We sell garden goods flat-packed through DIY stores and have nothing for families who want to grill on a terrace with bottled gas.
We need a lidded gas barbecue grill with a lava rock bed and a side burner, on a wheeled cart.

1. Volume is 50,000 a year. The maker presses sheet metal and bends wire; its presses allow at most two draws per pressing. Gas joints are closed and leak-tested at the works, because buyers do the rest with hand tools.
2. The grilling surface is at least 1,100 cm², 750 to 950 mm above the ground. Food 22 mm thick must not fall through.
3. There are two grilling zones that run alone or together. Each zone and the side burner gives 2.5 kW on propane at 37 mbar and turns down to 40 % or less. A knock must not turn the gas on.
4. It lights without mains or battery, and with a match if that fails.
5. The lid opens at least 90 degrees and stays open by itself. At least 350 cm² keeps 15 N of food warm, within 10 degrees of level at every lid position.
6. A shelf on each side bears 50 N at its middle, and a low shelf 100 N, without tipping or a visible lasting bend. The side burner takes a pan of 40 N. The low shelf is hidden from the front.
7. It stays upright on a slope of 10 degrees, lid open or shut.
8. With the lid shut it fits a floor space of 1,100 x 550 mm. It weighs at most 17 kg with rock. One adult rolls it over paving, lifting no more than 60 N when it is empty.
9. Gas comes through a push-on rubber hose of 8 mm bore. The gas pipe holds 150 mbar. A 50 N tug on the hose must not open a gas joint.
10. Fat collects in a container of at least 80 ml that comes out without tools.
11. It stands outdoors in the rain. The lid handle, the controls and the place where it is lifted can be touched with a bare hand in use.

**Design reasoning**

**Decisions**

1. **Wheels under one end.** Two 160 mm wheels sit on the left legs, and the cook lifts the tip of the right shelf. With 15.4 kg, the lift is 151 N x 226 / 716 = 48 N. Wheels on the two rear legs, with the lift at the front edge, would need about 151 x 152 / 324 = 71 N, over the limit. The legs are 20 mm square steel tube with 1 mm walls.

2. **Side shelves that carry themselves.** Each shelf is 0.8 mm steel, folded, and reaches 275 mm out from its root. Its inner flange is 116 mm deep at the legs, with two screws 64 mm apart in each leg. A load of 50 N at the middle gives 50 x 137 = 6.9 Nm, or 54 N on each screw. Legs under the shelf tips would remove this moment. They would also stretch the low shelf from 432 to about 940 mm and add 1.2 kg, over half of the mass margin. Ears bolt the control panel to both shelves, and a folded rail ties the rear legs.

3. **One drawn firebox.** A folded box has four corner seams to weld against fat. At about 128 mm each, that is 26 km of weld a year. A drawn tub of 0.8 mm steel has none.
   - Two 15 mm ledges carry the rock grate and the cooking grate, whose top is at 850 mm.
   - The cooking grate has 3 mm bars at 22 mm pitch, so the gaps are 19 mm.
   - The rock grate's 4 mm bars run the short way. Each carries about 1.3 N with its own weight: 1.3 x 286 / 8 / 6.3 = 7 MPa, but whether the wire creeps at about 650 °C has to be tested. If it sags, the bars must be thicker.
   - The floor falls 4 degrees to a drain. The burner's and electrode's holes stand on raised pads, out of the fat.
   - Fifteen slots of 36 x 12 mm in the upright walls give 6,000 mm² for air, and let a match in.

4. **One burner with two chambers.** Two separate burners would need a spark each, and a third for the side burner. One stainless shell pair with a pressed dam between its chambers needs a single electrode, placed in the gas of both. A piezo igniter with two outlets then serves the whole grill without a battery. Each chamber has 67 ports of 2 mm, or 210 mm². The side burner has 48 of 2.4 mm, or 217 mm².

5. **Taper-plug valves, and only the hose left for the buyer to seal.** A needle valve takes several turns and shows no clear setting. A ground brass plug reads off, full and low at 0, 90 and 180 degrees. A spring holds its pin in a notch at off, so the knob must be pushed at least 2.5 mm before it turns. The plug's 2 mm hole has six times the area of the 0.8 mm jet, so the jet sets full flame. Each jet reaches 15 mm into an open mixing tube with 2.2 mm of play round the valve nose. The firebox therefore slides onto the jets, and every sealed joint but the hose's stays on the factory-built front.

6. **The hose pulls on the cart.** The manifold is steel tube, 20 x 15 x 2 mm. Beside the hose spigot, a lug screws it to a hanger in the burner shelf. A sideways tug of 50 N at the spigot's tip bends the lug at its first screw with 50 x 18 / 13.3 = 68 MPa. It also twists the lug with 50 x 40 x 3 / 80 = 75 MPa in shear. Together that is about 150 MPa, against a yield of 235. The hanger is only 1.2 mm thick: if its apron flange took the whole tug, it would see 50 x 64 / 10.6 = 300 MPa. Its real share has to be worked out, and the hanger thickened if it yields.

7. **A warming rack that stays level.** Fixed in the lid, it would tip through 99 degrees and drop the food. Fixed to the firebox, it would always cover 115 of the grate's 325 mm. So its rear hooks hang on a rod in the lid and its front hooks on a wire stay that pivots in the firebox. Opening the lid carries the rack 169 mm back, nearly clear of the grate. It leans back 3 degrees when shut and 7 when open. The open lid's weight lies behind its pins, and the hinge brackets stop it.

8. **Heat kept from hands and valves.** Weld nuts hold the shelves 4 mm off the firebox. A 0.5 mm galvanised shield screens the valves and igniter. The bakelite handle stands on 12 mm ceramic spacers. The shelves still reach about 150 °C beside the firebox, so a folded steel guard covers the first 50 mm of each, with 11 mm of air beneath. Its screws stand beyond that strip, where the shelf is at about 60 °C, and its free edge hangs 2 mm clear.

**Making**

- Firebox and lid: drawn twice, restruck, trimmed, then pierced, so that drawing doesn't distort the holes. Heat-proof paint.
- Shelves, shelf guards and rail: blanked in compound dies, folded on a brake, powder-coated. One thickness per piece.
- Control panel: blanked, formed in one die, trimmed and pierced.
- Legs: sawn and drilled in a jig. Screw heads pass the near wall and clamp only the far one, so no tube is crushed.
- Grates and rack: wire, resistance-welded where it crosses, then enamelled.
- Burners: stainless 0.6 mm, drawn and pierced.
- Mixing tubes: bent on a mandrel, then drilled.
- Valve bodies: forged and machined. Plugs: turned and ground.
- Wheels: blown in polypropylene. Knobs: moulded in glass-filled nylon.
- Bought: jets, seals, igniter, electrodes, thermometer, lava rock, feet, straps and fasteners.

**Assembly**

1. At the works, bolt the panel to the burner shelf. Fit the valves and bezels, close the manifold joints, screw its lug to the hanger and leak-test. Fit knobs and igniter.
2. At the works, fit the burner, shield, mixing tubes, electrode and hinge brackets to the firebox.
3. Bolt the legs to the low shelf and fit the wheels.
4. Add the finished front, the right shelf, the rear rail, the shelf guards and the grease cup with its fork.
5. Slide the firebox over the jets and bolt it in. Fit the side burner and pan support, and push on the igniter's leads.
6. Pin on the lid. Load rock grate, rock and cooking grate, then stay and rack.
7. Strap the cloth screen to the front legs.

**Check against the brief**

1. Two draws: not shown. A trial must prove that the firebox's tub, 50 mm deep with 10 mm corners, doesn't tear; otherwise the corners must be rounder. Gas joints closed at the works: met, except the hose, which the buyer pushes on.
2. Surface: met, 405 x 325 mm = 1,316 cm² at 850 mm, gaps 19 mm.
3. Power: to be tested. At 37 mbar and an assumed discharge factor of 0.87, the 0.50 mm² jet passes 0.87 x 0.50 x √(2 x 3,700 x 1.88) = 51 mg/s. That is 2.4 kW net, but 2.6 kW by the gross calorific value of 50.3 MJ/kg, on which gas barbecues are rated. If the measured flow gives less than 2.5 kW, all three jets must be bored wider. The air flow in the mixing tubes has still to be measured, with 8 mm weep holes. Separate zones: met. Turn-down: to be tested, estimated 29 %. Knock: met by the push.
4. Spark and match: to be tested.
5. Lid: met, 99 degrees. Rack: met, about 420 cm² and at most 7 degrees. Its long wires reach 121 MPa if all 15 N sits over the middle of one, against a yield of 235 cold and roughly 170 at the lid's 220 °C.
6. Tipping: met; even at a shelf's tip, 50 N gives 13 Nm against about 30. Lasting bend: to be tested, with an estimated 110 MPa at the root for 50 N at the middle. Low shelf and pan loads: to be tested. Screen: met as drawn. The cloth ends 4 mm below the low shelf's front lip, and its lowest straps can slip only 1 mm before they rest on that shelf. Whether buyers strap it low enough has to be tested. A cloth 10 mm shorter would leave the lowest 6 mm of the lip in sight.
7. Slope: to be tested. The estimate is 12.1 degrees with the lid open, but only 10.4 with 15 N on the rack.
8. Floor space: met, 980 x about 480 mm. Mass: met, about 15.4 kg with its 1.6 kg of rock. Lift: met, 48 N. Rolling over paving: to be tested.
9. Hose: met, the spigot is 8.4 mm thick and 9.6 over its barbs. Pressure and tug: to be tested.
10. Cup: met, about 95 ml; it lifts 5 mm and slides out.
11. Rain and touch: to be tested. The shelves reach about 150 °C beside the firebox and 60 °C 50 mm further out, so the cook must lift at the tip. Hands will land on the hot strip too, so each shelf has a raised guard over it, with air beneath; how hot the guard gets has to be measured.

Two more points stay open. Lifting the cart with 10 kg on the low shelf may leave a set of about 0.8 mm in the right shelf. Even empty, the lift gives 48 x 275 = 13 Nm at the root, or about 210 MPa by the estimate above, and DC01 can yield at 140. The root must be stiffened. Rain can leave 5 ml of water or more in a mixing tube's knee, which weakens that flame until it dries. A choked tube can also spill gas at its air windows, where it may catch fire. A 4 mm weep hole before each knee would spill water that stands over about 7 mm deep in the 14.4 mm bore, but surface tension could hold back up to 7 mm more (4 x 0.073 / 9,810 / 0.004 = 0.007 m), which closes the tube. The holes are therefore 8 mm wide. They spill water that stands over 5.6 mm deep and hold back up to 3.7 mm more, which leaves about 5 mm of the bore open. Lighting with water in the knees has still to be tested, also on ground that falls to the rear, as the tubes rise by only 3 degrees. If gas burns at the windows, the weep holes must move nearer the knees.

To the buyer: please don't release the grill until the right shelf's root, the hanger and the firebox's draws are settled, the weep holes, the shelf guards and the cloth have been tested, and the burners have been tested for power and with water in the knees.

design.py (build123d, millimetres) builds the pieces and their assembly, and ends with product, the parts list, where each made piece names the folder of its shop programs. Its other words: bodies: what moves as one, the first standing still; joins: how the copies of a body hold; joints: a tree, each at 0 in the pose drawn; after: joints that move first; holds_by: the pair that keeps a setting, or hand, or load; stops: copies that meet at the end of a range; loops: pins that close a linkage; springs: their two ends; cables: drawn only; order: each copy with the way it comes from, and how far; show: about six seconds of the product at work; in_place: wound, tied or threaded where it sits; carries: the load of its use; yearly: how many are made in a year; spec: the ratings, loads, sizes and flows of such a product. Part 1 of 2:

FILE: design.py
"""Two-burner lava rock gas barbecue on a cart, with a side burner."""
from functools import cache
from math import atan2, cos, degrees, radians, sin, tan
from random import Random

from build123d import *


# Cart
T = 0.8  # sheet of the cart and the firebox
HALF_WIDTH, BAY, TOP = 490, 215, 810  # to the shelf tips, to the seams beside the panel, shelf height
LEG, LEG_WALL, LEG_TOP, LEG_X, LEG_Y = 20, 1, 807, 225 + T, 152
BACK = LEG_Y + LEG / 2
SLOPE, BROW_Y, BROW_R = 30, -172, 12  # the fascia leans back from upright; its top corner and radius
APRON_ROOT, APRON_TIP, SHELF_LIP = 100, 30, 15
SHELF_FLANGE, BACK_APRON, ARCH = 116, 124, ((135, 116), (85, 34))  # they brace the legs; (y, depth) of an arch that lets air and a match reach the firebox
SHELF_RETURN, RETURN_L = 8, 240  # under the tip, for the fingers that lift the cart
GUARD_X, GUARD_H, GUARD_GAP, GUARD_L = (218, 266, 282), 12, 2, 320  # x of the lip, riser and outer edge of the guard over a shelf's hot strip
GUARD_SPOTS = [(274, y) for y in (-130, 130)]  # its screws, where the shelf is cooler
EAR_FROM, EAR_TO, SHELF_EAR, PANEL_EAR, EAR_BOLTS, BEND_R = 45, 76, 20, 66, ((-68, -8), (-18, -57)), 0.8  # ears that tie the panel to the shelves, clamped by flanges right up to their bends
UPPER_BOLT, LOWER_BOLT, RAIL_BOLTS, RAIL_LIP = 768, 704, (697, 753), 10
TRAY_Z, TRAY_LIP, TRAY_BOLT = 174, 28, 158
WHEEL_D, WHEEL_W, WHEEL_WALL, SPOKES, TREAD_RIBS, TREAD_H, WHEEL_BORE, WHEEL_PLAY, BLOW_HOLE = 160, 36, 2, 6, 48, 0.7, 10.5, 0.5, 3
SCREEN_W, SCREEN_Z, CLOTH, HEM, STRAP_Z, STRAP_T = 476, (142, 638), 0.5, 10, (183, 270, 532, 619), 1.5
M3, M4, M5, M6, ACCESS = 3.4, 4.5, 5.5, 6.6, 10  # clearance holes, and one for an M5 head
INNER_WASHER, OUTER_WASHER, FOOT_H = 12, 1.6, 3
AXLE_L = INNER_WASHER + WHEEL_W + WHEEL_PLAY
SLEEVE_D, SLEEVE_WALL, SLEEVE_L = 10, 1.5, AXLE_L + LEG - LEG_WALL
LEG_FROM = {-1: 65, 1: FOOT_H}  # the left legs end under the axles
WELD_NUTS = {4: (9, 3.5, 6), 5: (10, 4, 7)}  # DIN 929: across flats, height, and the hole for the pilot

# Controls: x, and how far down the fascia
PANEL_SAG, PANEL_TOP, FIELD_W = 134, 16, 274
KNOBS, IGNITER = ((-50, 64), (50, 64), (-315, 39)), (-112, 64)
KNOB_D, KNOB_H, KNOB_WALL, KNOB_Z, BEZEL_D, BEZEL_T = 48, 25, 2, 6, 57, 0.5
POINTER, POINTER_AT, TICK = (1.5, 10, 0.5), 13, (1, 4, 0.15)  # width, length and depth of the knob's pointer, and of the bezel's ticks at off, full and low
CLIP_T, CLIP_L = 0.4, 12  # the spring clip in a knob's hub
IGNITER_D, IGNITER_STROKE = 18, 6  # standard panel hole of a piezo igniter

# Valves: z runs out along the spindle from the back of the fascia
CAP_H, CAP_SCREW, FLANGE_D, FLANGE_T, BARREL_D, BARREL_END, NOSE_D, NOSE_END = 8, 12.5, 32, 5, 18, -37, 10, -50
SEAT_D, SEAT_END, TAPER, PORT_Z, PORT_D, BOSS_D, BOSS_L, BOSS_TAP = 10, -34, 1 / 8, -26, 3, 14, 23, 14
BOSS_DRILL, HOLLOW_L, JET_L = BOSS_TAP + 1.5, 27, 7
NECK_D, NECK_END, PLUG_FROM, PLUG_TO, SPRING_SEAT, GAS_BORE, GAS_END = 9, -3.25, -12, -32, -19, 4, -23
HIGH_D, HIGH, LOW, PUSH = 2, 90, 180, 3  # the hole for full flame; angles of full and low flame
GROOVE, GROOVE_W, GROOVE_SAW = ((100, 1.3), (150, 0.45), (200, 0)), 0.6, 8  # metering groove: (angle, depth). It turns the flame down evenly to a third
SPINDLE_D, SPINDLE_FLAT, SPINDLE_FROM, FLAT_FROM, SPINDLE_TO = 5.95, 4.6, -8, 6, KNOB_Z + KNOB_H - KNOB_WALL  # 6 mm D-shaft
PIN_D, PIN_LENGTH, PIN_REACH, PIN_FIT, SLOT_W, SPRING_D, SPRING_WIRE, JET_D = 2.5, 12, 8, 0.02, 2.6, 5.6, 0.6, 0.8
PIN_Z, SLOT_END = PUSH + PIN_D / 2 - CAP_H, -CAP_H - 0.5  # pushed in, the pin lands on the body and not on the plug
PIPE, PIPE_W, PIPE_WALL, PIPE_R, PIPE_ENDS, INLET_X, SEAL_T = 15, 20, 2, 3, (-346, 70), -335, 1  # the seals lie on its wide faces
PIPE_DROP, VALVE_HOLE, INLET_HOLE = BOSS_L + SEAL_T + PIPE / 2, 8.2, 8
LUG_SCREWS, HANGER_FLANGE = (18, 38), 14  # up from the manifold's middle

# Firebox: r is measured outward from a core rectangle
CORE = (372, 252)
ROCK_LEDGE, GRATE_LEDGE, RIM = 782, 841, 860
AIR_GAP = WELD_NUTS[5][1]  # weld nuts hold the shelves and the heat shield off its wall
TUB_R, WAIST_R, MOUTH_R, RIM_R, LIP = 10, BAY - AIR_GAP - CORE[0] / 2, 40, 49, 5
BOX_SIDE, BOX_BACK = (size / 2 + WAIST_R for size in CORE)
DRAIN_Y, DRAIN_Z, DRAIN_D, FALL = 85, 732, 16, 4  # the floor is a cone that falls to the drain
PAD_Z, PAD_R, SPARK_PAD_Z, SPARK_PAD_R = 752, 23, 745, 9  # round pads lift the burner's and the electrode's holes out of the grease
AIR_SLOT, AIR_Z, AIR_PITCH, REAR_SLOTS, END_SLOTS = (36, 12), 764, 45, 7, 4  # in the upright walls, where nothing drips
BOX_BOLTS, BOX_BOLT_Z, SHIELD_W, SHIELD_T, SHIELD_Z = (-88, 88), 794, 280, 0.5, (804, 745, 730)
CUP_Z, CUP_D, CUP_H, CUP_RIM, CUP_T, HOLDER_X, HOLDER_Z = 678, 70, 28, 7, 0.5, 54, 700  # the cup hangs under the rear rail
GRATE, GRATE_BARS, BAR_PITCH, FRAME_D, BAR_D = (400, 320, 15), 18, 22, 5, 3  # a frame's width, depth and corner radius
ROCK_GRATE, ROCK_BARS, ROCK_BAR_D, ROCK_PITCH, ROCK_ROWS, ROCK_SIZE = (406, 286, 17), 16, 4, 25, 6, 47  # the bars span the short way

SHELL_T, BURNER, CHAMBER, CHAMBER_X, LOWER_H, UPPER_H = 0.6, (352, 66), (140, 30), 88, 7, 11
PORT, PORTS, PORT_PITCH, PORT_H, PORT_R, SIDE_PORT, SIDE_PORTS = 2, 28, 5, 5.5, 9.5, 2.4, 48
TUBE_D, TUBE_WALL, TUBE_R, MOUTH_Z, WINDOWS, WINDOW_D = 16, 0.8, 24, -41, (12, 23), 8
KNEE_AT, TUBE_RISE, WEEP_AT, WEEP_D = 42, 3, 28, 8  # water spills from a hole before the knee, out of the gas stream, where the jet draws air in
PLATE_T, PLATE_SCREW = 1.2, 15
SIDE, SIDE_FLOOR, HEAD_R, HEAD_H, CAP_HEM, CAP_D, SIDE_TURN = (-362, -12), 798, 38, 23, 2.2, 86, 22.5
RING_D, RING_HOLE, RING_SCREW, RING_T, PRONG_T, PRONG_H = 140, 114, 64, 1.5, 3, 31
SPARK_H, SPARK_REACH, SPARK_GAP, SIDE_SPARK, SIDE_AIM = 15, 9, 3.5, -46, 60
SPARK_Y, MAIN_REACH, MAIN_DROOP, SPARK_FLATS = -39, 13, 3, 5  # the main electrode's tip dips between the chambers, in the gas of both
SEAM = PAD_Z + T + LOWER_H + SHELL_T

# Lid, its hinges and the warming rack; points are (y, z) with the lid open
LID_T, LID_OPEN, LID_H, LID_SIDE, LID_BACK, LID_DRAFT, LID_EDGE_R, LID_PLAY = 0.6, 99, 146, 227, 166, 9, 40, 2.5
RIB_X, RIB_R, RIB_H, VENTS, VENT_PITCH, VENT_ROWS = 142, 7, 2.2, 6, 45, (28, 56)
PIVOT, HINGE_X, HINGE_T, HINGE_W, HINGE_GAP, HINGE_PIN = (204, 853), 165, 1.5, 16, 0.8, 5
BRACKET_SCREWS, LEAF_SCREWS, HINGE_LAND, PIN_HOLE = (795, 830), (12, 85), 7.5, HINGE_PIN + 0.3
LEAF_W = HINGE_W + 2 * (HINGE_GAP + HINGE_T)
HANDLE_X, HANDLE_L, HANDLE_D, HANDLE_AT, STUD_D, STUD_L = 70, 67, 14, 37, 5, 12
HANDLE_FOOT, HANDLE_WASHER, STAND_OFF = 20, 1.25, 12  # they spread the load on the lid, and keep its heat from the handle
RACK_REAR, RACK_FRONT = (281, 934), (167, 948)  # the rod and the stay's cross bar: the rack hooks on them, and they fence it
STAY_D, STAY_R, STAY_FOOT, STAY_KNEE, STAY_X = 4, 6, (95, 850.5), (152, 878), (233, 221, 211, 206)  # x of tip, foot, knee and top
RACK_BARS, RACK_WIRE, RACK_DROP, HOOK_L, ROD_D, ROD_L, ROD_WALL, SPACER = 17, 3, 12, 8, 4, 441.5, 216, (6, 0.8, 15)
TIE_D, TIE_IN, SET_DOWN = 5, 12, 0.04  # crossed wires sink into each other as they are welded
HOOK_R, TIE_DROP = (ROD_D + RACK_WIRE) / 2 + 0.3, RACK_DROP + (RACK_WIRE + TIE_D) / 2 - SET_DOWN
RACK_X, ROD_HEAD, ROD_THREAD = (RACK_BARS + 1) * BAR_PITCH / 2, (7, 2), 8

# Frames that place the pieces
FASCIA = Pos(0, BROW_Y, TOP) * Rot(90 - SLOPE, 0, 0)
VALVES = [FASCIA * Pos(x, -down, -T) for x, down in KNOBS]
LID = Pos(0, *PIVOT) * Rot(-LID_OPEN, 0, 0) * Pos(0, -PIVOT[0], RIM - PIVOT[1])
LID_REAR = Pos(0, LID_BACK, 0) * Rot(LID_DRAFT - 90, 0, 0) * Rot(0, 0, 180)
LID_FRONT = Pos(0, -LID_BACK, 0) * Rot(90 - LID_DRAFT, 0, 0)
LEAF_Z = (LID * LID_REAR).position.Z - PIVOT[1]  # the open lid's rear wall above the hinge pins
RACK_SPAN = Vector(RACK_REAR) - Vector(RACK_FRONT)
RACK_DEPTH = RACK_SPAN.length
RACK = Pos(0, *RACK_REAR) * Rot(degrees(atan2(RACK_SPAN.Y, RACK_SPAN.X)), 0, 0)
HOB = Pos(*SIDE) * Rot(0, 0, SIDE_TURN)
FLIP, CUT = Rot(180, 0, 0), Mode.SUBTRACT
ON_Z = (Align.CENTER, Align.CENTER, Align.MIN)


def rounded(points, radii, close=False):
    """Straights through the points, with a tangent arc at each that has a radius."""
    spots, ends, arcs = [Vector(p) for p in points], [], []
    for before, corner, after, r in zip(spots[-1:] + spots, spots, spots[1:] + spots[:1], radii):
        a, b = (corner - before).normalized(), (after - corner).normalized()
        cut = r and r * tan(radians(a.get_angle(b)) / 2)
        ends.append((corner - a * cut, corner + b * cut))
        arcs += [Edge.make_tangent_arc(ends[-1][0], a, ends[-1][1])] if r else []
    return Wire([Edge.make_line(p[1], q[0]) for p, q in zip(ends, ends[1:] + ends[:close]) if p[1] != q[0]] + arcs)


def route(radius, *points):
    """The centre line of a bent wire or tube."""
    return rounded(points, [0, *[radius] * (len(points) - 2), 0])


def outline(*points):
    """A face through corners (u, v) or (u, v, radius)."""
    with BuildSketch() as sketch:
        make_face(rounded([p[:2] for p in points], [sum(p[2:]) for p in points], close=True).edges())
    return sketch.sketch


def sheet(t, *points):
    """The section of a sheet: one skin runs through (u, v, inner radius), and the metal lies to its left."""
    spots = [Vector(p[:2]) for p in points]
    left = [Vector(0, 0, 1).cross(b - a).normalized() for a, b in zip(spots, spots[1:])]
    near, far = [], []
    for point, spot, a, b in zip(points, spots, left[:1] + left, left + left[-1:]):
        r, turn, across = sum(point[2:]), a.cross(b).Z, spot + (a + b) * t / (1 + a.dot(b))
        near.append((spot.X, spot.Y, r + t * (turn > 1e-9)))
        far.append((across.X, across.Y, r + t * (turn < -1e-9)))
    return outline(*near, *far[::-1])


def pan(core, t, *points):
    """A drawn pan: a level floor, and the section (r, z, inner radius) run round the core rectangle."""
    r, z = points[0]
    with BuildPart() as part:
        with BuildSketch(Plane.XY.offset(z)) as floor:
            RectangleRounded(core[0] + 2 * r, core[1] + 2 * r, r)
        extrude(amount=t)
        sweep(Plane.XZ * Pos(core[0] / 2, 0) * sheet(t, *points), floor.sketch.wire())
    return part.part


def turned(section):
    with BuildPart() as part:
        revolve(Plane.XZ * section, Axis.Z)
    return part.part


def bent(path, d, wall=0):
    with BuildPart() as part:
        with BuildSketch(Plane(path @ 0, z_dir=path % 0)):
            Circle(d / 2)
            if wall:
                Circle(d / 2 - wall, mode=CUT)
        sweep(path=path)
    return part.part


def punches(plane, d, spots, depth=8):
    """Round punches that reach equally far to both sides of the plane."""
    return [plane * Pos(*spot) * Solid.make_cylinder(d / 2, depth, Plane.XY.offset(-depth / 2)) for spot in spots]


def punched(holes):
    """The punches for a list of (plane, diameter, spots)."""
    return [punch for group in holes for punch in punches(*group)]


def row(count, pitch):
    return [(k - (count - 1) / 2) * pitch for k in range(count)]


# ---- Cart

def leg_holes(sx, sy):
    """(way, height, near and far diameter). Screw heads and the wheel's sleeve pass the near wall and bear on the far one, so that no tube is crushed."""
    holes = [((sx, 0), z, ACCESS, M5) for z in (TRAY_BOLT, LOWER_BOLT, UPPER_BOLT)]
    holes += [((0, -1), z, ACCESS, M5) for z in RAIL_BOLTS] * (sy > 0)
    return holes + [((0, sy), WHEEL_D / 2, SLEEVE_D + 0.4, M6)] * (sx < 0)


def make_leg(sx, sy):
    """sx is -1 on the left, sy at the front."""
    with BuildPart() as leg:
        with BuildSketch(Plane.XY.offset(LEG_FROM[sx])):
            RectangleRounded(LEG, LEG, 2 * LEG_WALL)
            RectangleRounded(LEG - 2 * LEG_WALL, LEG - 2 * LEG_WALL, LEG_WALL, mode=CUT)
        extrude(amount=LEG_TOP - LEG_FROM[sx])
        for toward, z, near, far in leg_holes(sx, sy):
            with Locations(Plane(Vector(toward) * LEG / 2 + (0, 0, z), z_dir=toward)):
                CounterBoreHole(far / 2, near / 2, LEG / 2, LEG)
    return leg.part


def apron_ear(side, start, x, depth):
    """The ear at a seam of the fascia, in the fascia's frame; side is the way from the ear to its face."""
    points = [(x + side * 6, 0), (x, 0, BEND_R), (x, -depth)][::side]
    with BuildPart() as ear:
        extrude(Plane.XZ.offset(start) * sheet(T, *points), EAR_TO - start, dir=(0, -1, 0))
    return ear.part


def make_shelf():
    root, tip = BAY + T + BEND_R, HALF_WIDTH - T - BEND_R
    hem = (FASCIA * Pos(0, -APRON_ROOT, 0)).position
    with BuildPart() as shelf:
        extrude(Plane.YZ.offset(root) * sheet(T, (BACK + T, TOP - BACK_APRON), (BACK + T, TOP, BEND_R), (BROW_Y, TOP, BROW_R), (hem.Y, hem.Z)), tip - root, dir=(1, 0, 0))
        extrude(FASCIA * outline((root, -APRON_ROOT), (tip, -APRON_ROOT), (tip, -APRON_TIP)), 2, both=True, mode=CUT)
        extrude(Plane.XZ.offset(-BACK) * outline((LEG_X + LEG, TOP - BACK_APRON), (tip, TOP - BACK_APRON), (tip, TOP - APRON_TIP)), 2, both=True, mode=CUT)
        ends = sheet(T, (HALF_WIDTH, TOP - SHELF_LIP + T + BEND_R), (HALF_WIDTH, TOP, BEND_R), (BAY, TOP, BEND_R), (BAY, TOP - SHELF_FLANGE))
        extrude(Plane.XZ * ends, BACK - 1, both=True)
        extrude(Plane.YZ.offset(BAY) * outline(*[(s * y, TOP - depth) for s in (-1, 1) for y, depth in ARCH[::-s]]), 2, both=True, mode=CUT)
        extrude(Plane.XZ * sheet(T, (HALF_WIDTH - SHELF_RETURN, TOP - SHELF_LIP), (HALF_WIDTH, TOP - SHELF_LIP, BEND_R), (HALF_WIDTH, TOP - SHELF_LIP / 2)), RETURN_L / 2, both=True)
        add(FASCIA * apron_ear(1, EAR_FROM, BAY, SHELF_EAR))
        bolts = [(y, z) for y in (-LEG_Y, LEG_Y) for z in (LOWER_BOLT, UPPER_BOLT)] + [(y, BOX_BOLT_Z) for y in BOX_BOLTS]
        add(punches(Plane.YZ.offset(BAY), M5, bolts) + [FASCIA * hole for hole in punches(Plane.YZ.offset(BAY), M5, EAR_BOLTS)], mode=CUT)
        add(punches(Plane.XZ.offset(-BACK), M5, [(LEG_X, z) for z in RAIL_BOLTS]), mode=CUT)
        add(punches(Plane.XY.offset(TOP), M4, GUARD_SPOTS), mode=CUT)
    return shelf.part


def make_shelf_guard():
    """Stands on the shelf beyond the hot strip and reaches back over it. Its lip lands on the shelf if a hand leans on it."""
    lip, riser, edge = GUARD_X
    with BuildPart() as guard:
        extrude(Plane.XZ * sheet(T, (edge, T), (riser, T, BEND_R), (riser, GUARD_H, BEND_R), (lip, GUARD_H, BEND_R), (lip, GUARD_GAP)), GUARD_L / 2, both=True)
        add(punches(Plane.XY, M4, GUARD_SPOTS), mode=CUT)
    return guard.part


def valve_holes(x, down):
    return [(Plane.XY, 8, [(x, -down)]), (Plane.XY, M3, [(x, -down + k * CAP_SCREW) for k in (-1, 1)])]


RING_SCREWS = [HOB * at for at in PolarLocations(RING_SCREW, 4)]


def make_burner_shelf():
    with BuildPart() as shelf:
        add(mirror(make_shelf(), Plane.YZ, mode=Mode.PRIVATE))
        add([FASCIA * hole for hole in punched(valve_holes(*KNOBS[2]))], mode=CUT)
        add(punches(Plane.XY.offset(TOP), RING_HOLE, [SIDE]), mode=CUT)
        add(punches(Plane.XY.offset(TOP), M4, [at.position for at in RING_SCREWS]), mode=CUT)
    return shelf.part


def panel_field():
    """The line of the bead round the knobs."""
    w = FIELD_W / 2
    return outline((-w, -24, 14), (-w, -103, 14), (0, -121, 700), (w, -103, 14), (w, -24, 14)).wire()


@cache
def panel_form():
    """The control panel before piercing, in the fascia's frame."""
    half, field, lean = BAY - T - BEND_R, panel_field(), radians(SLOPE)
    with BuildPart() as panel:
        extrude(Plane.YZ * sheet(T, (PANEL_TOP * sin(lean), -PANEL_TOP * cos(lean)), (0, 0, BROW_R), (-PANEL_SAG, 0)), half, both=True)
        with BuildSketch():
            with BuildLine():
                ThreePointArc((-half, -APRON_ROOT), (0, -PANEL_SAG + 0.5), (half, -APRON_ROOT))
                Polyline((half, -APRON_ROOT), (half, -PANEL_SAG), (-half, -PANEL_SAG), (-half, -APRON_ROOT))
            make_face()
        extrude(amount=-T, mode=CUT)
        bead = sweep(Plane.XZ.offset(64) * Pos(FIELD_W / 2, 0) * sheet(T, (5, 0), (2.6, 0, 1), (0, -1.5, 1), (-2.6, 0, 1), (-5, 0)), field, mode=Mode.PRIVATE)
        extrude(Face(field.offset_2d(5), [field.offset_2d(-5)]), 1, both=True, mode=CUT)
        add(bead)
        add([apron_ear(side, 10, -side * BAY, PANEL_EAR) for side in (-1, 1)])
    return panel.part


EAR_HOLES = [*EAR_BOLTS, tuple((FASCIA.inverse() * Pos(0, -LEG_Y, UPPER_BOLT)).position)[1:]]
PANEL_HOLES = [*valve_holes(*KNOBS[0]), *valve_holes(*KNOBS[1]), (Plane.XY, IGNITER_D + 0.5, [(IGNITER[0], -IGNITER[1])]), *[(Plane.YZ.offset(x), M5, EAR_HOLES) for x in (-BAY, BAY)]]


def make_control_panel():
    with BuildPart() as panel:
        add(panel_form())
        add(punched(PANEL_HOLES), mode=CUT)
    return panel.part


HOLDER_SCREWS = [(s * HOLDER_X, HOLDER_Z) for s in (-1, 1)]


def make_rear_rail():
    y, low, high = BACK + T, RAIL_BOLTS[0] - 11, RAIL_BOLTS[1] + 11
    with BuildPart() as rail:
        extrude(Plane.YZ * sheet(T, (y + RAIL_LIP, high), (y, high, BEND_R), (y, low, BEND_R), (y + RAIL_LIP, low)), LEG_X + LEG / 2, both=True)
        add(punches(Plane.XZ.offset(-y), M5, [(s * LEG_X, z) for s in (-1, 1) for z in RAIL_BOLTS]), mode=CUT)
        add(punches(Plane.XZ.offset(-y), M4, HOLDER_SCREWS), mode=CUT)
    return rail.part


def make_bottom_shelf():
    x, y, low = LEG_X - LEG / 2, BACK, TRAY_Z - TRAY_LIP
    with BuildPart() as tray:
        for plane, half, length in ((Plane.XZ, x, y), (Plane.YZ, y, x)):
            extrude(plane * sheet(T, (half, low), (half, TRAY_Z, BEND_R), (-half, TRAY_Z, BEND_R), (-half, low)), length - T - BEND_R, both=True)
        add(punches(Plane.YZ, M5, [(s * LEG_Y, TRAY_BOLT) for s in (-1, 1)], 2 * LEG_X), mode=CUT)
    return tray.part

def wheel_body(inset):
    """The wheel as a solid: its outside, or with an inset of one wall the room in it, which the tread narrows."""
    tread, h, bore = TREAD_H / 2 * (inset > 0), WHEEL_W / 2, WHEEL_BORE / 2
    r, side = WHEEL_D / 2 - tread, h - tread
    face = [(bore, h, 2.5), (11, h, 3), (14.5, 13, 3), (47.5, 13, 3), (50.5, side, 5), (r - 0.5, side, 14 - tread)]
    section = outline(*face, (r, 0), *[(x, -z, radius) for x, z, radius in face[::-1]])
    with BuildPart() as wheel:
        add(turned(offset(section, -inset, kind=Kind.INTERSECTION, mode=Mode.PRIVATE) if inset else section))
        with BuildSketch(Plane.XY.offset(5 - inset)):
            with PolarLocations(0, SPOKES):
                add(offset(outline((17.5, 0, 3), (39, -14, 3), (42, 0, 30), (39, 14, 3)), 0.84 * inset, mode=Mode.PRIVATE))
        extrude(amount=h, taper=-10, mode=CUT)
        levels = wheel.edges(Select.NEW).group_by(Axis.Z)
        fillet(levels[-1], 2.5 - inset)
        fillet(wheel.edges().filter_by_position(Axis.Z, 4.9 - inset, 5.1 - inset).filter_by(Plane.XY), 1 + inset)
        split(bisect_by=Plane.XY)
        mirror(about=Plane.XY)
    return wheel.part


@cache
def wheel_form():
    r, h = WHEEL_D / 2, WHEEL_W / 2
    skin = [(63, h + 1), (63, h - TREAD_H), (r - 0.5 - TREAD_H, h - TREAD_H, 14 - TREAD_H)]
    groove = outline(*skin, (r - TREAD_H, 0), *[(p[0], -p[1], *p[2:]) for p in skin[::-1]], (r + 1, -h - 1), (r + 1, h + 1))
    with BuildPart() as wheel:
        add(wheel_body(0))
        with PolarLocations(0, TREAD_RIBS, start_angle=180 / TREAD_RIBS):
            add(extrude(Plane.XZ * groove, 1.75, both=True, mode=Mode.PRIVATE), mode=CUT)
    return wheel.part


def make_wheel():  # blown hollow in one piece
    with BuildPart() as wheel:
        add(wheel_form())
        add(wheel_body(WHEEL_WALL), mode=CUT)
        with Locations(Pos(0, WHEEL_D / 2) * Rot(-90, 0, 0)):
            add(turned(outline((0, -3), (BLOW_HOLE / 2 + 2, -3), (BLOW_HOLE / 2, -0.8), (BLOW_HOLE / 2, 1), (0, 1))), mode=CUT)
    return wheel.part.fix()


def make_sleeve():
    return tube(SLEEVE_D, SLEEVE_D - 2 * SLEEVE_WALL, SLEEVE_L)

def make_screen():
    """Cloth with a hem folded back along its top and bottom."""
    low, high, r = SCREEN_Z[0], SCREEN_Z[1], 1.5 * CLOTH
    with BuildPart() as screen:
        with BuildSketch(Plane.YZ):
            with Locations((0, (low + high) / 2)):
                SlotOverall(high - low, 2 * r + CLOTH, rotation=90)
                SlotOverall(high - low - 2 * CLOTH, 2 * r - CLOTH, rotation=90, mode=CUT)
                Rectangle(2, high - low - 2 * HEM, align=(Align.MIN, Align.CENTER), mode=CUT)
        extrude(amount=SCREEN_W / 2, both=True)
    return screen.part


# ---- Firebox, grates and grease cup

INLETS = [(x, 0) for x, _ in KNOBS[:2]]
INLET_SCREWS = [(x + s * PLATE_SCREW, 0) for x, _ in INLETS for s in (-1, 1)]
HINGE_SCREWS = [(s * HINGE_X, z) for s in (-1, 1) for z in BRACKET_SCREWS]
BOX_SPOTS, TUB_TOP = [(at, BOX_BOLT_Z) for at in BOX_BOLTS], ROCK_LEDGE - 6
PADS = [(spot, PAD_R, PAD_Z) for spot in INLETS] + [((0, SPARK_Y), SPARK_PAD_R, SPARK_PAD_Z)]


def tub_body(inset):
    """The firebox under its rock ledge as a solid: its outside, or with an inset of one thickness the room in it."""
    r, low = TUB_R - inset, DRAIN_Z + inset
    with BuildPart() as tub:
        with BuildSketch(Plane.XY.offset(TUB_TOP)):
            RectangleRounded(CORE[0] + 2 * r, CORE[1] + 2 * r, r)
        extrude(amount=low - TUB_TOP - 1)
        with Locations(Pos(0, DRAIN_Y) * Rot(0, 0, 90)):
            add(turned(outline((0, low), (5, low), (405, low + 400 * tan(radians(FALL))), (405, RIM), (0, RIM))), mode=Mode.INTERSECT)
        fillet([e for e in tub.edges() if e.geom_type not in (GeomType.LINE, GeomType.CIRCLE)], 6 - inset)
        for spot, radius, top in PADS:
            edge = radius + inset * tan(radians(22.5))  # flanks of 45 degrees
            with Locations(Pos(*spot, top + inset)):
                add(turned(outline((0, 0), (edge, 0, 3 + inset), (edge + 25, -25), (0, -25))), mode=CUT)
            fillet(tub.edges(Select.NEW), 4 - inset)
    return tub.part


@cache
def firebox_form():
    wall = sheet(T, (TUB_R, TUB_TOP), (TUB_R, ROCK_LEDGE, 3), (WAIST_R, ROCK_LEDGE, 3), (WAIST_R, GRATE_LEDGE, 2.5),
                 (MOUTH_R, GRATE_LEDGE, 2.5), (MOUTH_R, RIM - T, 2), (RIM_R - T, RIM - T, 2), (RIM_R - T, RIM - LIP))
    with BuildPart() as box:
        add(tub_body(0))
        edge = box.faces().sort_by(Axis.Z)[-1].outer_wire()
        add(tub_body(T), mode=CUT)
        sweep(Plane.XZ * Pos(CORE[0] / 2, 0) * wall, edge)
    return box.part


def spark_hole(turn):
    """Its flats set the electrode's aim."""
    with BuildSketch() as hole:
        Circle(3.15)
        Rectangle(7, SPARK_FLATS + 0.2, rotation=turn, mode=Mode.INTERSECT)
    return hole.sketch


SPARK_HOLE = Pos(0, SPARK_Y, SPARK_PAD_Z) * spark_hole(90)
AIR_WALLS = [(Plane.XZ.offset(-CORE[1] / 2 - TUB_R), REAR_SLOTS), *[(Plane.YZ.offset(s * (CORE[0] / 2 + TUB_R)), END_SLOTS) for s in (-1, 1)]]
FIREBOX_HOLES = [(Plane.XY.offset(PAD_Z), TUBE_D + 1, INLETS), (Plane.XY.offset(PAD_Z), M4, INLET_SCREWS), (Plane.XY.offset(DRAIN_Z), DRAIN_D, [(0, DRAIN_Y)]),
                 (Plane.XZ.offset(-BOX_BACK), M4, HINGE_SCREWS), *[(wall, WELD_NUTS[5][2], BOX_SPOTS) for wall in (Plane.XZ.offset(BOX_BACK), Plane.YZ.offset(BOX_SIDE), Plane.YZ.offset(-BOX_SIDE))],
                 *[(Plane.YZ.offset(s * (CORE[0] / 2 + MOUTH_R)), STAY_D + 0.6, [STAY_FOOT]) for s in (-1, 1)]]


def make_firebox():
    with BuildPart() as box:
        add(firebox_form())
        add(punched(FIREBOX_HOLES), mode=CUT)
        extrude(SPARK_HOLE, 2, both=True, mode=CUT)
        for wall, count in AIR_WALLS:
            with BuildSketch(wall):
                with Locations([(at, AIR_Z) for at in row(count, AIR_PITCH)]):
                    SlotOverall(*AIR_SLOT)
            extrude(amount=2, both=True, mode=CUT)
    return box.part


def make_heat_shield():  # between the firebox and the valves and igniter
    y, (top, knee, low) = -BOX_BACK - AIR_GAP - SHIELD_T, SHIELD_Z
    with BuildPart() as shield:
        extrude(Plane.YZ * sheet(SHIELD_T, (y, top), (y, knee, BEND_R), (y + (knee - low) / tan(radians(SLOPE)), low)), SHIELD_W / 2, both=True)
        add(punches(Plane.XZ.offset(-y), M5, BOX_SPOTS), mode=CUT)
    return shield.part


def frame_path(width, depth, radius):
    """A wire frame whose ends meet in the middle of a long side."""
    x, y = width / 2, depth / 2
    return route(radius, (0.1, y), (x, y), (x, -y), (-x, -y), (-x, y), (-0.1, y))


def straight(length):
    return Wire([Edge.make_line((-length / 2, 0, 0), (length / 2, 0, 0))])


def make_rock(seed, height):  # the bed repeats three lumps
    dice, half = Random(seed), ROCK_SIZE / 2
    rings = ((0, 21, 10), (0.3, 27, 11), (0.65, 26, 9), (0.92, 14, 6))
    spots = [(Vector(r * dice.uniform(0.86, 1.08), 0).rotate(Axis.Z, 360 * (k + dice.random() / 2) / n), z) for z, r, n in rings for k in range(n)]
    with BuildPart() as rock:
        ConvexPolyhedron([(max(-half, min(half, p.X)), max(-half, min(half, p.Y)), z * height * dice.uniform(0.8, 1.1)) for p, z in spots])
    return rock.part


def make_grease_cup():
    return turned(sheet(CUP_T, (0, -CUP_H), (CUP_D / 2 - 3, -CUP_H, 4), (CUP_D / 2, 0, 2), (CUP_D / 2 + CUP_RIM, 0)))


def make_cup_holder():
    """A fork that opens to the rear. Lifted 5, the tapered cup slides out through its throat."""
    rail, seat, throat, gap = BACK + T, CUP_D / 2 + 2, CUP_D / 2 - 0.3, CUP_D / 2 + CUP_RIM + 3
    side = [(throat, DRAIN_Y), (throat, DRAIN_Y + 25), (gap, DRAIN_Y + 55), (gap, rail + 1)]
    with BuildPart() as holder:
        section = sheet(PLATE_T, (DRAIN_Y - gap, CUP_Z - PLATE_T), (rail, CUP_Z - PLATE_T, PLATE_T), (rail, HOLDER_Z + 9))
        extrude(Plane.YZ * section, HOLDER_X + 9, both=True)
        with BuildSketch(Plane.XY.offset(CUP_Z)):
            add(outline(*[(-x, y) for x, y in side[::-1]], *side))
            with Locations((0, DRAIN_Y)):
                Circle(seat)
        extrude(amount=40, both=True, mode=CUT)
        add(punches(Plane.XZ.offset(-rail), M4, HOLDER_SCREWS), mode=CUT)
    return holder.part


# ---- Burners

@cache
def shell_form(height):
    """Half of the main burner: two chambers with a dam between them."""
    chamber = pan(CHAMBER, SHELL_T, (3, height), (8.5, height, 2), (10.5, 0, 2), (14, 0))
    with BuildPart() as shell:
        with BuildSketch():
            RectangleRounded(*BURNER, 18)
            with GridLocations(2 * CHAMBER_X, 0, 2, 1):
                RectangleRounded(CHAMBER[0] + 28, CHAMBER[1] + 28, 14, mode=CUT)
        extrude(amount=SHELL_T)
        with GridLocations(2 * CHAMBER_X, 0, 2, 1):
            add(chamber)
    return shell.part


DAM = CHAMBER_X - CHAMBER[0] / 2
PORT_SPOTS = [(s * CHAMBER_X + x, PORT_H) for s in (-1, 1) for x in row(PORTS, PORT_PITCH)]
TOP_HOLES = [(Plane.XZ.offset(s * (CHAMBER[1] / 2 + PORT_R)), PORT, PORT_SPOTS) for s in (-1, 1)]
# Ports round the inner ends bring gas to the spark, and carry the flame to the rear rows and across the dam
TOP_HOLES += [(Plane.YZ.offset(s * (DAM - PORT_R)), PORT, [(y, PORT_H) for y in row(7, PORT_PITCH)]) for s in (-1, 1)]
TOP_HOLES += [(Plane((sx * DAM, sy * CHAMBER[1] / 2, PORT_H), z_dir=(-sx * cos(a), sy * sin(a), 0)).offset(PORT_R), PORT, [(0, 0)])
              for sx in (-1, 1) for sy in (-1, 1) for a in (radians(30), radians(60))]
BOTTOM_HOLES = [(Plane.XY.offset(LOWER_H), TUBE_D + 0.2, INLETS), (Plane.XY.offset(LOWER_H), WELD_NUTS[4][2], INLET_SCREWS)]


def make_burner_shell(height, holes):
    with BuildPart() as shell:
        add(shell_form(height))
        add(punched(holes), mode=CUT)
    return shell.part


def venturi_path(valve, x, y, top):
    """From the mouth on the valve's nose down to a knee, rising from there under the burner, and up into it."""
    mouth, knee = (valve * Pos(0, 0, MOUTH_Z)).position, (valve * Pos(0, 0, MOUTH_Z - KNEE_AT)).position
    return route(TUBE_R, mouth, knee, (x, y, knee.Z + (y - knee.Y) * tan(radians(TUBE_RISE))), (x, y, top))


VENTURIS = {"main": (VALVES[0], *INLETS[0], PAD_Z + 2), "side": (VALVES[2], *SIDE, SIDE_FLOOR + 1)}


def venturi_holes(kind):
    """The air windows in both sides, and the weep hole in the underside next to them."""
    valve = VENTURIS[kind][0]
    windows = [(Plane((valve * Pos(s * TUBE_D / 2, 0, MOUTH_Z - at)).position, z_dir=(s, 0, 0)), WINDOW_D, [(0, 0)]) for at in WINDOWS for s in (-1, 1)]
    return windows + [(Plane(valve * Pos(0, -TUBE_D / 2, MOUTH_Z - WEEP_AT) * Rot(90, 0, 0)), WEEP_D, [(0, 0)])]


def make_venturi(kind):
    with BuildPart() as venturi:
        add(bent(venturi_path(*VENTURIS[kind]), TUBE_D, TUBE_WALL))
        add(punched(venturi_holes(kind)), mode=CUT)
    return venturi.part


def make_venturi_plate():
    with BuildPart() as plate:
        with BuildSketch():
            SlotOverall(2 * PLATE_SCREW + 12, TUBE_D + 9)
            Circle(TUBE_D / 2 + 0.05, mode=CUT)
            with GridLocations(2 * PLATE_SCREW, 0, 2, 1):
                Circle(M4 / 2, mode=CUT)
        extrude(amount=PLATE_T)
    return plate.part


def head_form():
    return turned(sheet(SHELL_T, (0, 0), (HEAD_R, 0, 3), (HEAD_R, HEAD_H - SHELL_T, 2), (CAP_D / 2 - 1.5 * SHELL_T, HEAD_H - SHELL_T)))


PLATE_SCREWS = [(s * PLATE_SCREW, 0) for s in (-1, 1)]
HEAD_HOLES = [(Plane.XY, TUBE_D + 0.2, [(0, 0)]), (Plane.XY, WELD_NUTS[4][2], PLATE_SCREWS), *[(Plane(at * Plane.YZ.location), SIDE_PORT, [(0, SPARK_H)]) for at in PolarLocations(HEAD_R, SIDE_PORTS)]]


def make_side_burner():
    with BuildPart() as head:
        add(head_form())
        add(punched(HEAD_HOLES), mode=CUT)
    return head.part


def cap_form(*edge):
    r = CAP_D / 2
    return turned(sheet(SHELL_T, (0, 4.5), (16, 4.5, 60), (r - 11, 3, 5), (r - 6, 0, 2), (r - SHELL_T, 0, SHELL_T / 2), *edge))


def make_burner_cap():  # its skirt is hemmed under the head's flange
    r = CAP_D / 2 - SHELL_T
    return cap_form((r, -SHELL_T, SHELL_T / 2), (r - CAP_HEM, -SHELL_T))


def make_burner_bridge():
    x, top, end = RING_HOLE / 2 + 1, TOP - T, RING_D / 2
    with BuildPart() as bridge:
        extrude(Plane.XZ * sheet(T, (end, top), (x, top, BEND_R), (x, SIDE_FLOOR, BEND_R), (-x, SIDE_FLOOR, BEND_R), (-x, top, BEND_R), (-end, top)), 14, both=True)
        floor = Plane.XY.offset(SIDE_FLOOR)
        add(punches(floor, TUBE_D + 1, [(0, 0)]) + punches(floor, M4, PLATE_SCREWS), mode=CUT)
        extrude(Pos(SIDE_SPARK, 0, SIDE_FLOOR) * spark_hole(SIDE_AIM), 2, both=True, mode=CUT)
        add(punches(Plane.XY.offset(top), M4, [(s * RING_SCREW, 0) for s in (-1, 1)]), mode=CUT)
    return bridge.part


def ring_form():
    return turned(sheet(RING_T, (RING_HOLE / 2 - 2.2, -7), (RING_HOLE / 2 - 2.2, 0, 2), (RING_D / 2, 0)))


def make_pan_ring():
    with BuildPart() as ring:
        add(ring_form())
        with PolarLocations(RING_SCREW, 4):
            Cylinder(M4 / 2, 4, mode=CUT)
    return ring.part


def make_pan_prong():
    r = RING_D / 2 - 1
    with BuildPart() as prong:
        extrude(outline((r - 12, 0, 1.5), (r, 0, 1.5), (r, PRONG_H, 1.5), (24, PRONG_H - 4, 2), (24, PRONG_H - 10, 2), (r - 9, PRONG_H - 8, 3)), PRONG_T / 2, both=True)
    return prong.part


# ---- Gas valves and manifold

def seat_r(z):
    return (SEAT_D + (z - SEAT_END) * TAPER) / 2


def valve_blank(stock=0):
    """The valve body's outside; stock is what the forging has on its machined faces."""
    face, back, r, nose = stock - CAP_H, -CAP_H - FLANGE_T - stock, FLANGE_D / 2, NOSE_D / 2 + stock
    with BuildPart() as body:
        add(turned(outline((0, face + 1.5 * stock), (r + stock, face, 1.5 * stock), (r + stock, back, 1.5 * stock), (BARREL_D / 2, back - stock, 2 * stock), (BARREL_D / 2, BARREL_END - 1.5 * stock, stock),
                           (nose, BARREL_END - 2 - 1.5 * stock, 2 * stock), (nose, NOSE_END - stock, 1.5 * stock), (0, NOSE_END - 1.5 * stock))))
        with Locations(Plane.XZ.shift_origin((0, 0, PORT_Z))):
            add(turned(outline((0, 0), (BOSS_D / 2, 0), (BOSS_D / 2, BOSS_L + stock, stock), (0, BOSS_L + 1.5 * stock))))
    return body.part


def make_valve_body():
    with BuildPart() as body:
        add(valve_blank())
        add(turned(outline((0, -CAP_H), (seat_r(-CAP_H), -CAP_H), (SEAT_D / 2, SEAT_END), (3, SEAT_END), (3, NOSE_END), (0, NOSE_END))), mode=CUT)  # plug seat; M6 x 0.75 for the jet
        with Locations(Plane.XZ.shift_origin((0, 0, PORT_Z))):  # M8 x 1 for the hollow screw
            add(turned(outline((0, 0), (PORT_D / 2, 0), (PORT_D / 2, BOSS_L - BOSS_DRILL), (3.5, BOSS_L - BOSS_DRILL), (3.5, BOSS_L - BOSS_TAP), (4, BOSS_L - BOSS_TAP), (4, BOSS_L), (0, BOSS_L))), mode=CUT)
        add(punches(Plane.XY.offset(-CAP_H), M3, [(s * CAP_SCREW, 0) for s in (-1, 1)], 2 * FLANGE_T), mode=CUT)
    return body.part


def groove_floor():
    return Edge.make_three_point_arc(*[Vector(0, depth - seat_r(PORT_Z)).rotate(Axis.Z, -angle) for angle, depth in GROOVE])


def make_valve_plug():  # lapped into its seat and greased
    floor = groove_floor()
    with BuildPart() as plug:
        add(turned(outline((3, NECK_END), (NECK_D / 2, NECK_END), (NECK_D / 2, PLUG_FROM), (seat_r(PLUG_FROM), PLUG_FROM), (seat_r(PLUG_TO), PLUG_TO),
                           (GAS_BORE / 2, PLUG_TO), (GAS_BORE / 2, GAS_END), (0, GAS_END), (0, SPRING_SEAT), (3, SPRING_SEAT))))
        with Locations((0, 0, SLOT_END)):
            Box(SLOT_W, NECK_D, 10, align=ON_Z, mode=CUT)
        with Locations(Pos(0, 0, PORT_Z) * Rot(0, 0, -HIGH) * Rot(90, 0, 0)):
            Cylinder(HIGH_D / 2, 8, align=ON_Z, mode=CUT)
        with BuildSketch(Plane.XY.offset(PORT_Z)):
            SlotArc(Edge.make_three_point_arc(*[p + (p - floor.arc_center).normalized() * GROOVE_SAW / 2 for p in floor.positions([0, 0.5, 1])]), GROOVE_SAW)
        extrude(amount=GROOVE_W / 2, both=True, mode=CUT)
    return plug.part


def d_shape():
    with BuildSketch() as sketch:
        Circle(SPINDLE_D / 2)
        with Locations((0, SPINDLE_D / 2 - SPINDLE_FLAT)):
            Rectangle(SPINDLE_D, SPINDLE_D, align=(Align.CENTER, Align.MAX), mode=CUT)
    return sketch.sketch


def make_spindle():
    with BuildPart() as spindle:
        with BuildSketch(Plane.XY.offset(SPINDLE_FROM)):
            Circle(SPINDLE_D / 2)
        extrude(amount=FLAT_FROM - SPINDLE_FROM)
        extrude(Pos(0, 0, FLAT_FROM) * d_shape(), SPINDLE_TO - FLAT_FROM)
        add(punches(Plane.XZ, PIN_D - PIN_FIT, [(0, PIN_Z)]), mode=CUT)
    return spindle.part


def valve_cap_form():
    """The spindle's pin runs in a half circle from off to low; at off it drops into a notch."""
    reach, w, notch = PIN_REACH + 0.4, PIN_D / 2 + 0.12, PIN_Z + PIN_D / 2
    with BuildPart() as cap:
        with BuildSketch():
            Circle(10.5)
            for angle in (0, 90):
                RectangleRounded(FLANGE_D + 1, 8, 3, rotation=angle)
        extrude(amount=-CAP_H, taper=1)
        with BuildSketch(Plane.XY.offset(notch)):
            Circle(NECK_D / 2 + 0.3)
            Rectangle(2 * w, reach, align=(Align.CENTER, Align.MIN))
        extrude(amount=-CAP_H, taper=-1.5, mode=CUT)
        with BuildSketch(Plane.XY.offset(notch - PUSH + 0.5)):
            with Locations((w, 0)):
                Rectangle(20, 20, align=(Align.MAX, Align.CENTER))
            Circle(reach + 0.3, mode=Mode.INTERSECT)
        extrude(amount=-CAP_H, taper=-1.5, mode=CUT)
        Cylinder(3.1, 2 * CAP_H, mode=CUT)
    return cap.part


def make_valve_cap():
    with BuildPart() as cap:
        add(valve_cap_form())
        with PolarLocations(CAP_SCREW, 4):
            Cylinder(1.5, 2 * CAP_H, mode=CUT)  # M3
    return cap.part


def make_valve_spring():
    return tube(SPRING_D, SPRING_D - 2 * SPRING_WIRE, SPINDLE_FROM - SPRING_SEAT)


PIPE_HOLES = [(x, -down - PIPE_DROP) for x, down in KNOBS]
PIPE_AT = FASCIA * Pos(0, 0, PORT_Z - T)


def manifold_path():
    side, main = PIPE_HOLES[2][1], PIPE_HOLES[0][1]
    return route(3 * PIPE, (PIPE_ENDS[0], side), (-286, side), (-200, main), (PIPE_ENDS[1], main))

def make_manifold():
    path = manifold_path()
    with BuildPart() as manifold:
        with BuildSketch(Plane.YZ.shift_origin((0, (path @ 0).Y, 0)).offset(PIPE_ENDS[0])):
            RectangleRounded(PIPE, PIPE_W, PIPE_R)
            RectangleRounded(PIPE - 2 * PIPE_WALL, PIPE_W - 2 * PIPE_WALL, PIPE_R - PIPE_WALL, mode=CUT)
        sweep(path=path)
        for x, y in PIPE_HOLES:
            add(punches(Plane.XZ.offset(-y), VALVE_HOLE, [(x, 0)], PIPE), mode=CUT)
        add(punches(Plane.XY.offset(-PIPE_W / 2), INLET_HOLE, [(INLET_X, PIPE_HOLES[2][1])]), mode=CUT)
    return manifold.part


def make_manifold_end():
    with BuildPart() as end:
        with BuildSketch():
            RectangleRounded(PIPE_W - 1, PIPE - 1, PIPE_R - 0.5)
        extrude(amount=PIPE_WALL)
    return end.part


LUG = PIPE_AT * Pos(PIPE_ENDS[0], PIPE_HOLES[2][1]) * Rot(0, -90, 0)
LUG_SPOTS = [(0, at) for at in LUG_SCREWS]


def make_manifold_lug():
    """Closes the manifold beside the spigot, and leads the hose's pull past the valves."""
    with BuildPart() as lug:
        with BuildSketch(Pos(0, -PIPE / 2 - 2)):
            RectangleRounded(PIPE_W + 4, LUG_SCREWS[1] + PIPE / 2 + 9, 4, align=(Align.CENTER, Align.MIN))
        extrude(amount=PIPE_WALL)
        add(punches(Plane.XY, 4, LUG_SPOTS), mode=CUT)  # M4
    return lug.part


def make_manifold_hanger():
    """A gusset between the burner shelf's top and its apron."""
    x, inset, width = PIPE_ENDS[0] - PIPE_WALL, T + 2 * PLATE_T, 44
    flange = Plane.XZ * sheet(PLATE_T, (x, -T - 6), (x, -T, PLATE_T), (x - HANGER_FLANGE, -T))
    seats = [Pos(0, BROW_Y + 14, TOP), FASCIA * Pos(0, -14 - width)]
    corners = [at * Pos(0, y, -inset) for at in seats[::-1] for y in (0, width)] + [seats[1] * Pos(0, 0, PORT_Z - 14)]
    with BuildPart() as hanger:
        extrude(Plane.YZ.offset(x) * outline(*[(at.position.Y, at.position.Z) for at in corners]), PLATE_T, dir=(-1, 0, 0))
        add([at * extrude(flange, width, dir=(0, 1, 0), mode=Mode.PRIVATE) for at in seats])
        add(punches(Plane(LUG), M5, LUG_SPOTS), mode=CUT)
    return hanger.part


SPIGOT_BORE = 5
SPIGOT = [(3.95, -3), (3.95, 0), (6.5, 0), (6.5, 4), (4.2, 4), *[p for z in (12, 18, 24) for p in ((4.2, z), (4.8, z + 0.6), (4.8, z + 1.5))], (4, 30)]  # for LPG hose of 8 bore


def make_spigot():
    return turned(outline((SPIGOT_BORE / 2, SPIGOT[0][1]), *SPIGOT, (SPIGOT_BORE / 2, SPIGOT[-1][1])))

def knob_body(inset):
    r = KNOB_D / 2 - inset
    with BuildPart() as body:
        with BuildSketch():
            SlotOverall(2 * r - 2, 14 - 2 * inset, rotation=90)
        extrude(amount=KNOB_H - inset, taper=3)
        fillet(body.edges().group_by(Axis.Z)[-1], 3 - inset)
        add(turned(outline((0, 0), (r, 0), (r - 0.8, 11 - inset, 4 - inset), (0, 14 - inset))))
    return body.part


CLIP_Z = KNOB_H - KNOB_WALL - CLIP_L


def clip_body(t):
    with BuildPart() as body:
        with BuildSketch(Plane.XY.offset(CLIP_Z)):
            add(d_shape())
            offset(amount=t, kind=Kind.INTERSECTION)
        extrude(amount=CLIP_L, taper=0.6)
    return body.part


def make_knob():
    with BuildPart() as knob:
        add(knob_body(0))
        add(knob_body(KNOB_WALL), mode=CUT)
        with Locations((0, 0, CLIP_Z)):
            Cone(5.1, 5.3, CLIP_L, align=ON_Z)
        add(clip_body(CLIP_T - 0.02), mode=CUT)
        with BuildSketch(Pos(0, POINTER_AT, KNOB_H)):
            SlotOverall(POINTER[1], POINTER[0], rotation=90)
        extrude(amount=-POINTER[2], taper=15, mode=CUT)
    return knob.part


def bezel_form():
    r = BEZEL_D / 2
    return turned(sheet(BEZEL_T, (0, 0), (r - 5.5, 0, 1.5), (r - 2.5, 2.2, 1), (r, 2.2)))


def bezel_ticks():
    top = bezel_form().bounding_box().max.Z
    with BuildPart() as ticks:
        with Locations([Rot(0, 0, angle) * Pos(0, BEZEL_D / 2, top) for angle in (0, HIGH, LOW)]):
            Box(*TICK, align=(Align.CENTER, Align.MAX, Align.MAX))
    return ticks.part


def make_bezel():
    with BuildPart() as bezel:
        add(bezel_form())
        add(bezel_ticks(), mode=CUT)
        add(punched(valve_holes(0, 0)), mode=CUT)
    return bezel.part


# ---- Lid, hinges, handle and warming rack

LEAN = tan(radians(LID_DRAFT))
CROWN, KNEE = (-20, LID_H), (-LID_BACK + 68 * LEAN, 68)
LID_SECTION = [(LID_BACK + 8 * LEAN, -8, 0), (LID_BACK - LID_H * LEAN, LID_H, 48), (*CROWN, 270), (*KNEE, 44), (-LID_BACK - 8 * LEAN, -8, 0)]  # y, height, radius


def lid_body(inset):
    """The lid as a solid: its outside, or with an inset of one thickness the room under it."""
    x, side = LID_SIDE - inset, offset(outline(*LID_SECTION), -inset, kind=Kind.INTERSECTION) if inset else outline(*LID_SECTION)
    with BuildPart() as dome:
        extrude(Plane.YZ * side, x + 5, both=True)
        extrude(Plane.XZ * outline((-x, 0), (x, 0), (x - 30, 160), (30 - x, 160)), 200, both=True, mode=Mode.INTERSECT)
        ends = dome.faces().sort_by(Axis.X)
        fillet([e for f in (ends[0], ends[-1]) for e in f.edges() if e.center().Z > 1], LID_EDGE_R - inset)
        split(bisect_by=Plane.XY.offset(LID_T - inset))
        r = RIM_R + LID_PLAY + LID_T - inset
        with BuildSketch(Plane.XY.offset(LID_T - inset)):
            RectangleRounded(CORE[0] + 2 * r, CORE[1] + 2 * r, r)
        extrude(amount=inset - LID_T - LIP)
        flange = dome.faces().filter_by(Plane.XY).sort_by(Axis.Z)[1]
        fillet(flange.inner_wires()[0].edges(), 2.5 + inset)
        fillet(dome.faces().filter_by(Plane.XY).sort_by(Axis.Z)[1].outer_wire().edges(), 1.8 - inset)
        proud, sunk = 1 - (RIB_R - RIB_H) / LID_H, 1 - (RIB_R + 3) / LID_BACK  # the ribs run out in the front and rear walls
        crest = rounded([Vector(0, y, z) * (proud if r else sunk) for y, z, r in LID_SECTION], [r * proud for _, _, r in LID_SECTION])
        with GridLocations(2 * RIB_X, 0, 2, 1):
            add(split(bent(crest, 2 * (RIB_R - inset)), Plane.XY.offset(10), mode=Mode.PRIVATE))
    return dome.part


@cache
def lid_form():
    with BuildPart() as lid:
        add(lid_body(0))
        add(lid_body(LID_T), mode=CUT)
    return lid.part


VENT_SPOTS, VENT = [(x, h) for x in row(VENTS, VENT_PITCH) for h in VENT_ROWS], (34, 16)
LEAF_SPOTS = [(s * HINGE_X, h) for s in (-1, 1) for h in LEAF_SCREWS]
HANDLE_SPOTS = [(s * HANDLE_X, HANDLE_AT) for s in (-1, 1)]
ROD_AT = (LID.inverse() * Pos(0, *RACK_REAR)).position
GAUGE = Pos(0, *CROWN) * Rot(degrees(atan2(CROWN[1] - KNEE[1], CROWN[0] - KNEE[0])), 0, 0) * Pos(0, -80, 0)
LID_HOLES = [(Plane(LID_REAR), M4, LEAF_SPOTS), (Plane(LID_FRONT), M5, HANDLE_SPOTS), (Plane(GAUGE), M6, [(0, 0)]),
             *[(Plane.YZ.offset(s * ROD_WALL), ROD_D + 0.4, [(ROD_AT.Y, ROD_AT.Z)]) for s in (-1, 1)]]


def make_lid():
    with BuildPart() as lid:
        add(lid_form())
        with BuildSketch(Plane(LID_REAR)):
            with Locations(VENT_SPOTS):
                SlotOverall(*VENT)
        extrude(amount=-2, mode=CUT)
        add(punched(LID_HOLES), mode=CUT)
    return lid.part


def make_hinge_bracket():
    """About its pin. Its foot spans the firebox's wall from ledge to ledge."""
    wall, w = BOX_BACK - PIVOT[0], HINGE_W / 2
    holes = [(0, z - PIVOT[1]) for z in BRACKET_SCREWS]
    low, high = holes[0][1] - HINGE_LAND, holes[1][1] + HINGE_LAND
    horn = LEAF_Z - HINGE_T  # the lid's stop
    with BuildPart() as bracket:
        extrude(sheet(HINGE_T, (-w, 50), (-w, wall, BEND_R), (w, wall, BEND_R), (w, 50)), 70, both=True)
        cheek = outline((wall, low), (wall + 14, low, 8), (36, 10, 10), (36, horn, 1), (27, horn, 1), (22, 14, 6), (-8, 8, 7), (-24, high, 8), (wall, high))
        extrude(Plane.YZ * cheek, w, both=True, mode=Mode.INTERSECT)
        add(punches(Plane.XZ.offset(-wall), M4, holes) + punches(Plane.YZ, PIN_HOLE, [(0, 0)], 2 * w), mode=CUT)
    return bracket.part


def make_hinge_plate():  # backs the firebox's wall
    span = BRACKET_SCREWS[1] - BRACKET_SCREWS[0]
    with BuildPart() as plate:
        with BuildSketch():
            RectangleRounded(40, span + 2 * HINGE_LAND, 4)
            with GridLocations(0, span, 1, 2):
                Circle(M4 / 2, mode=CUT)
        extrude(amount=PLATE_T)
    return plate.part


def make_hinge_leaf():
    """About its pin, with the lid open."""
    w = LEAF_W / 2
    holes = [(0, (LID * LID_REAR * Pos(0, h)).position.Y - PIVOT[0]) for h in LEAF_SCREWS]
    start, end = holes[0][1] - HINGE_LAND, holes[1][1] + HINGE_LAND
    with BuildPart() as leaf:
        extrude(Plane.XZ * sheet(HINGE_T, (w, -20), (w, LEAF_Z, BEND_R), (-w, LEAF_Z, BEND_R), (-w, -20)), end, both=True)
        cheek = outline((start, LEAF_Z), (start, 22, 2), (-12, 2, 6.5), (0, -11, 6.5), (45, 20, 20), (end, 27, 3), (end, LEAF_Z))
        extrude(Plane.YZ * cheek, w, both=True, mode=Mode.INTERSECT)
        add(punches(Plane.XY.offset(LEAF_Z), M4, holes) + punches(Plane.YZ, PIN_HOLE, [(0, 0)], 2 * w), mode=CUT)
    return leaf.part


PIN_HEAD, PIN_GROOVE, PIN_L = (9, 2), (4, LEAF_W + 0.3, LEAF_W + 1.05), LEAF_W + 3.4  # groove for a DIN 6799 clip, size 4


def make_hinge_pin():
    r, (groove, start, end) = HINGE_PIN / 2, PIN_GROOVE
    return turned(outline((0, -PIN_HEAD[1]), (PIN_HEAD[0] / 2, -PIN_HEAD[1], 0.8), (PIN_HEAD[0] / 2, 0, 0.3), (r, 0), (r, start), (groove / 2, start), (groove / 2, end), (r, end), (r, PIN_L, 0.5), (0, PIN_L)))


def handle_path(stud=0):
    return route(34, (-HANDLE_X, -stud), (-HANDLE_X, HANDLE_L), (HANDLE_X, HANDLE_L), (HANDLE_X, -stud))


def make_handle_core():  # both ends threaded M5
    return bent(handle_path(STUD_L), STUD_D)
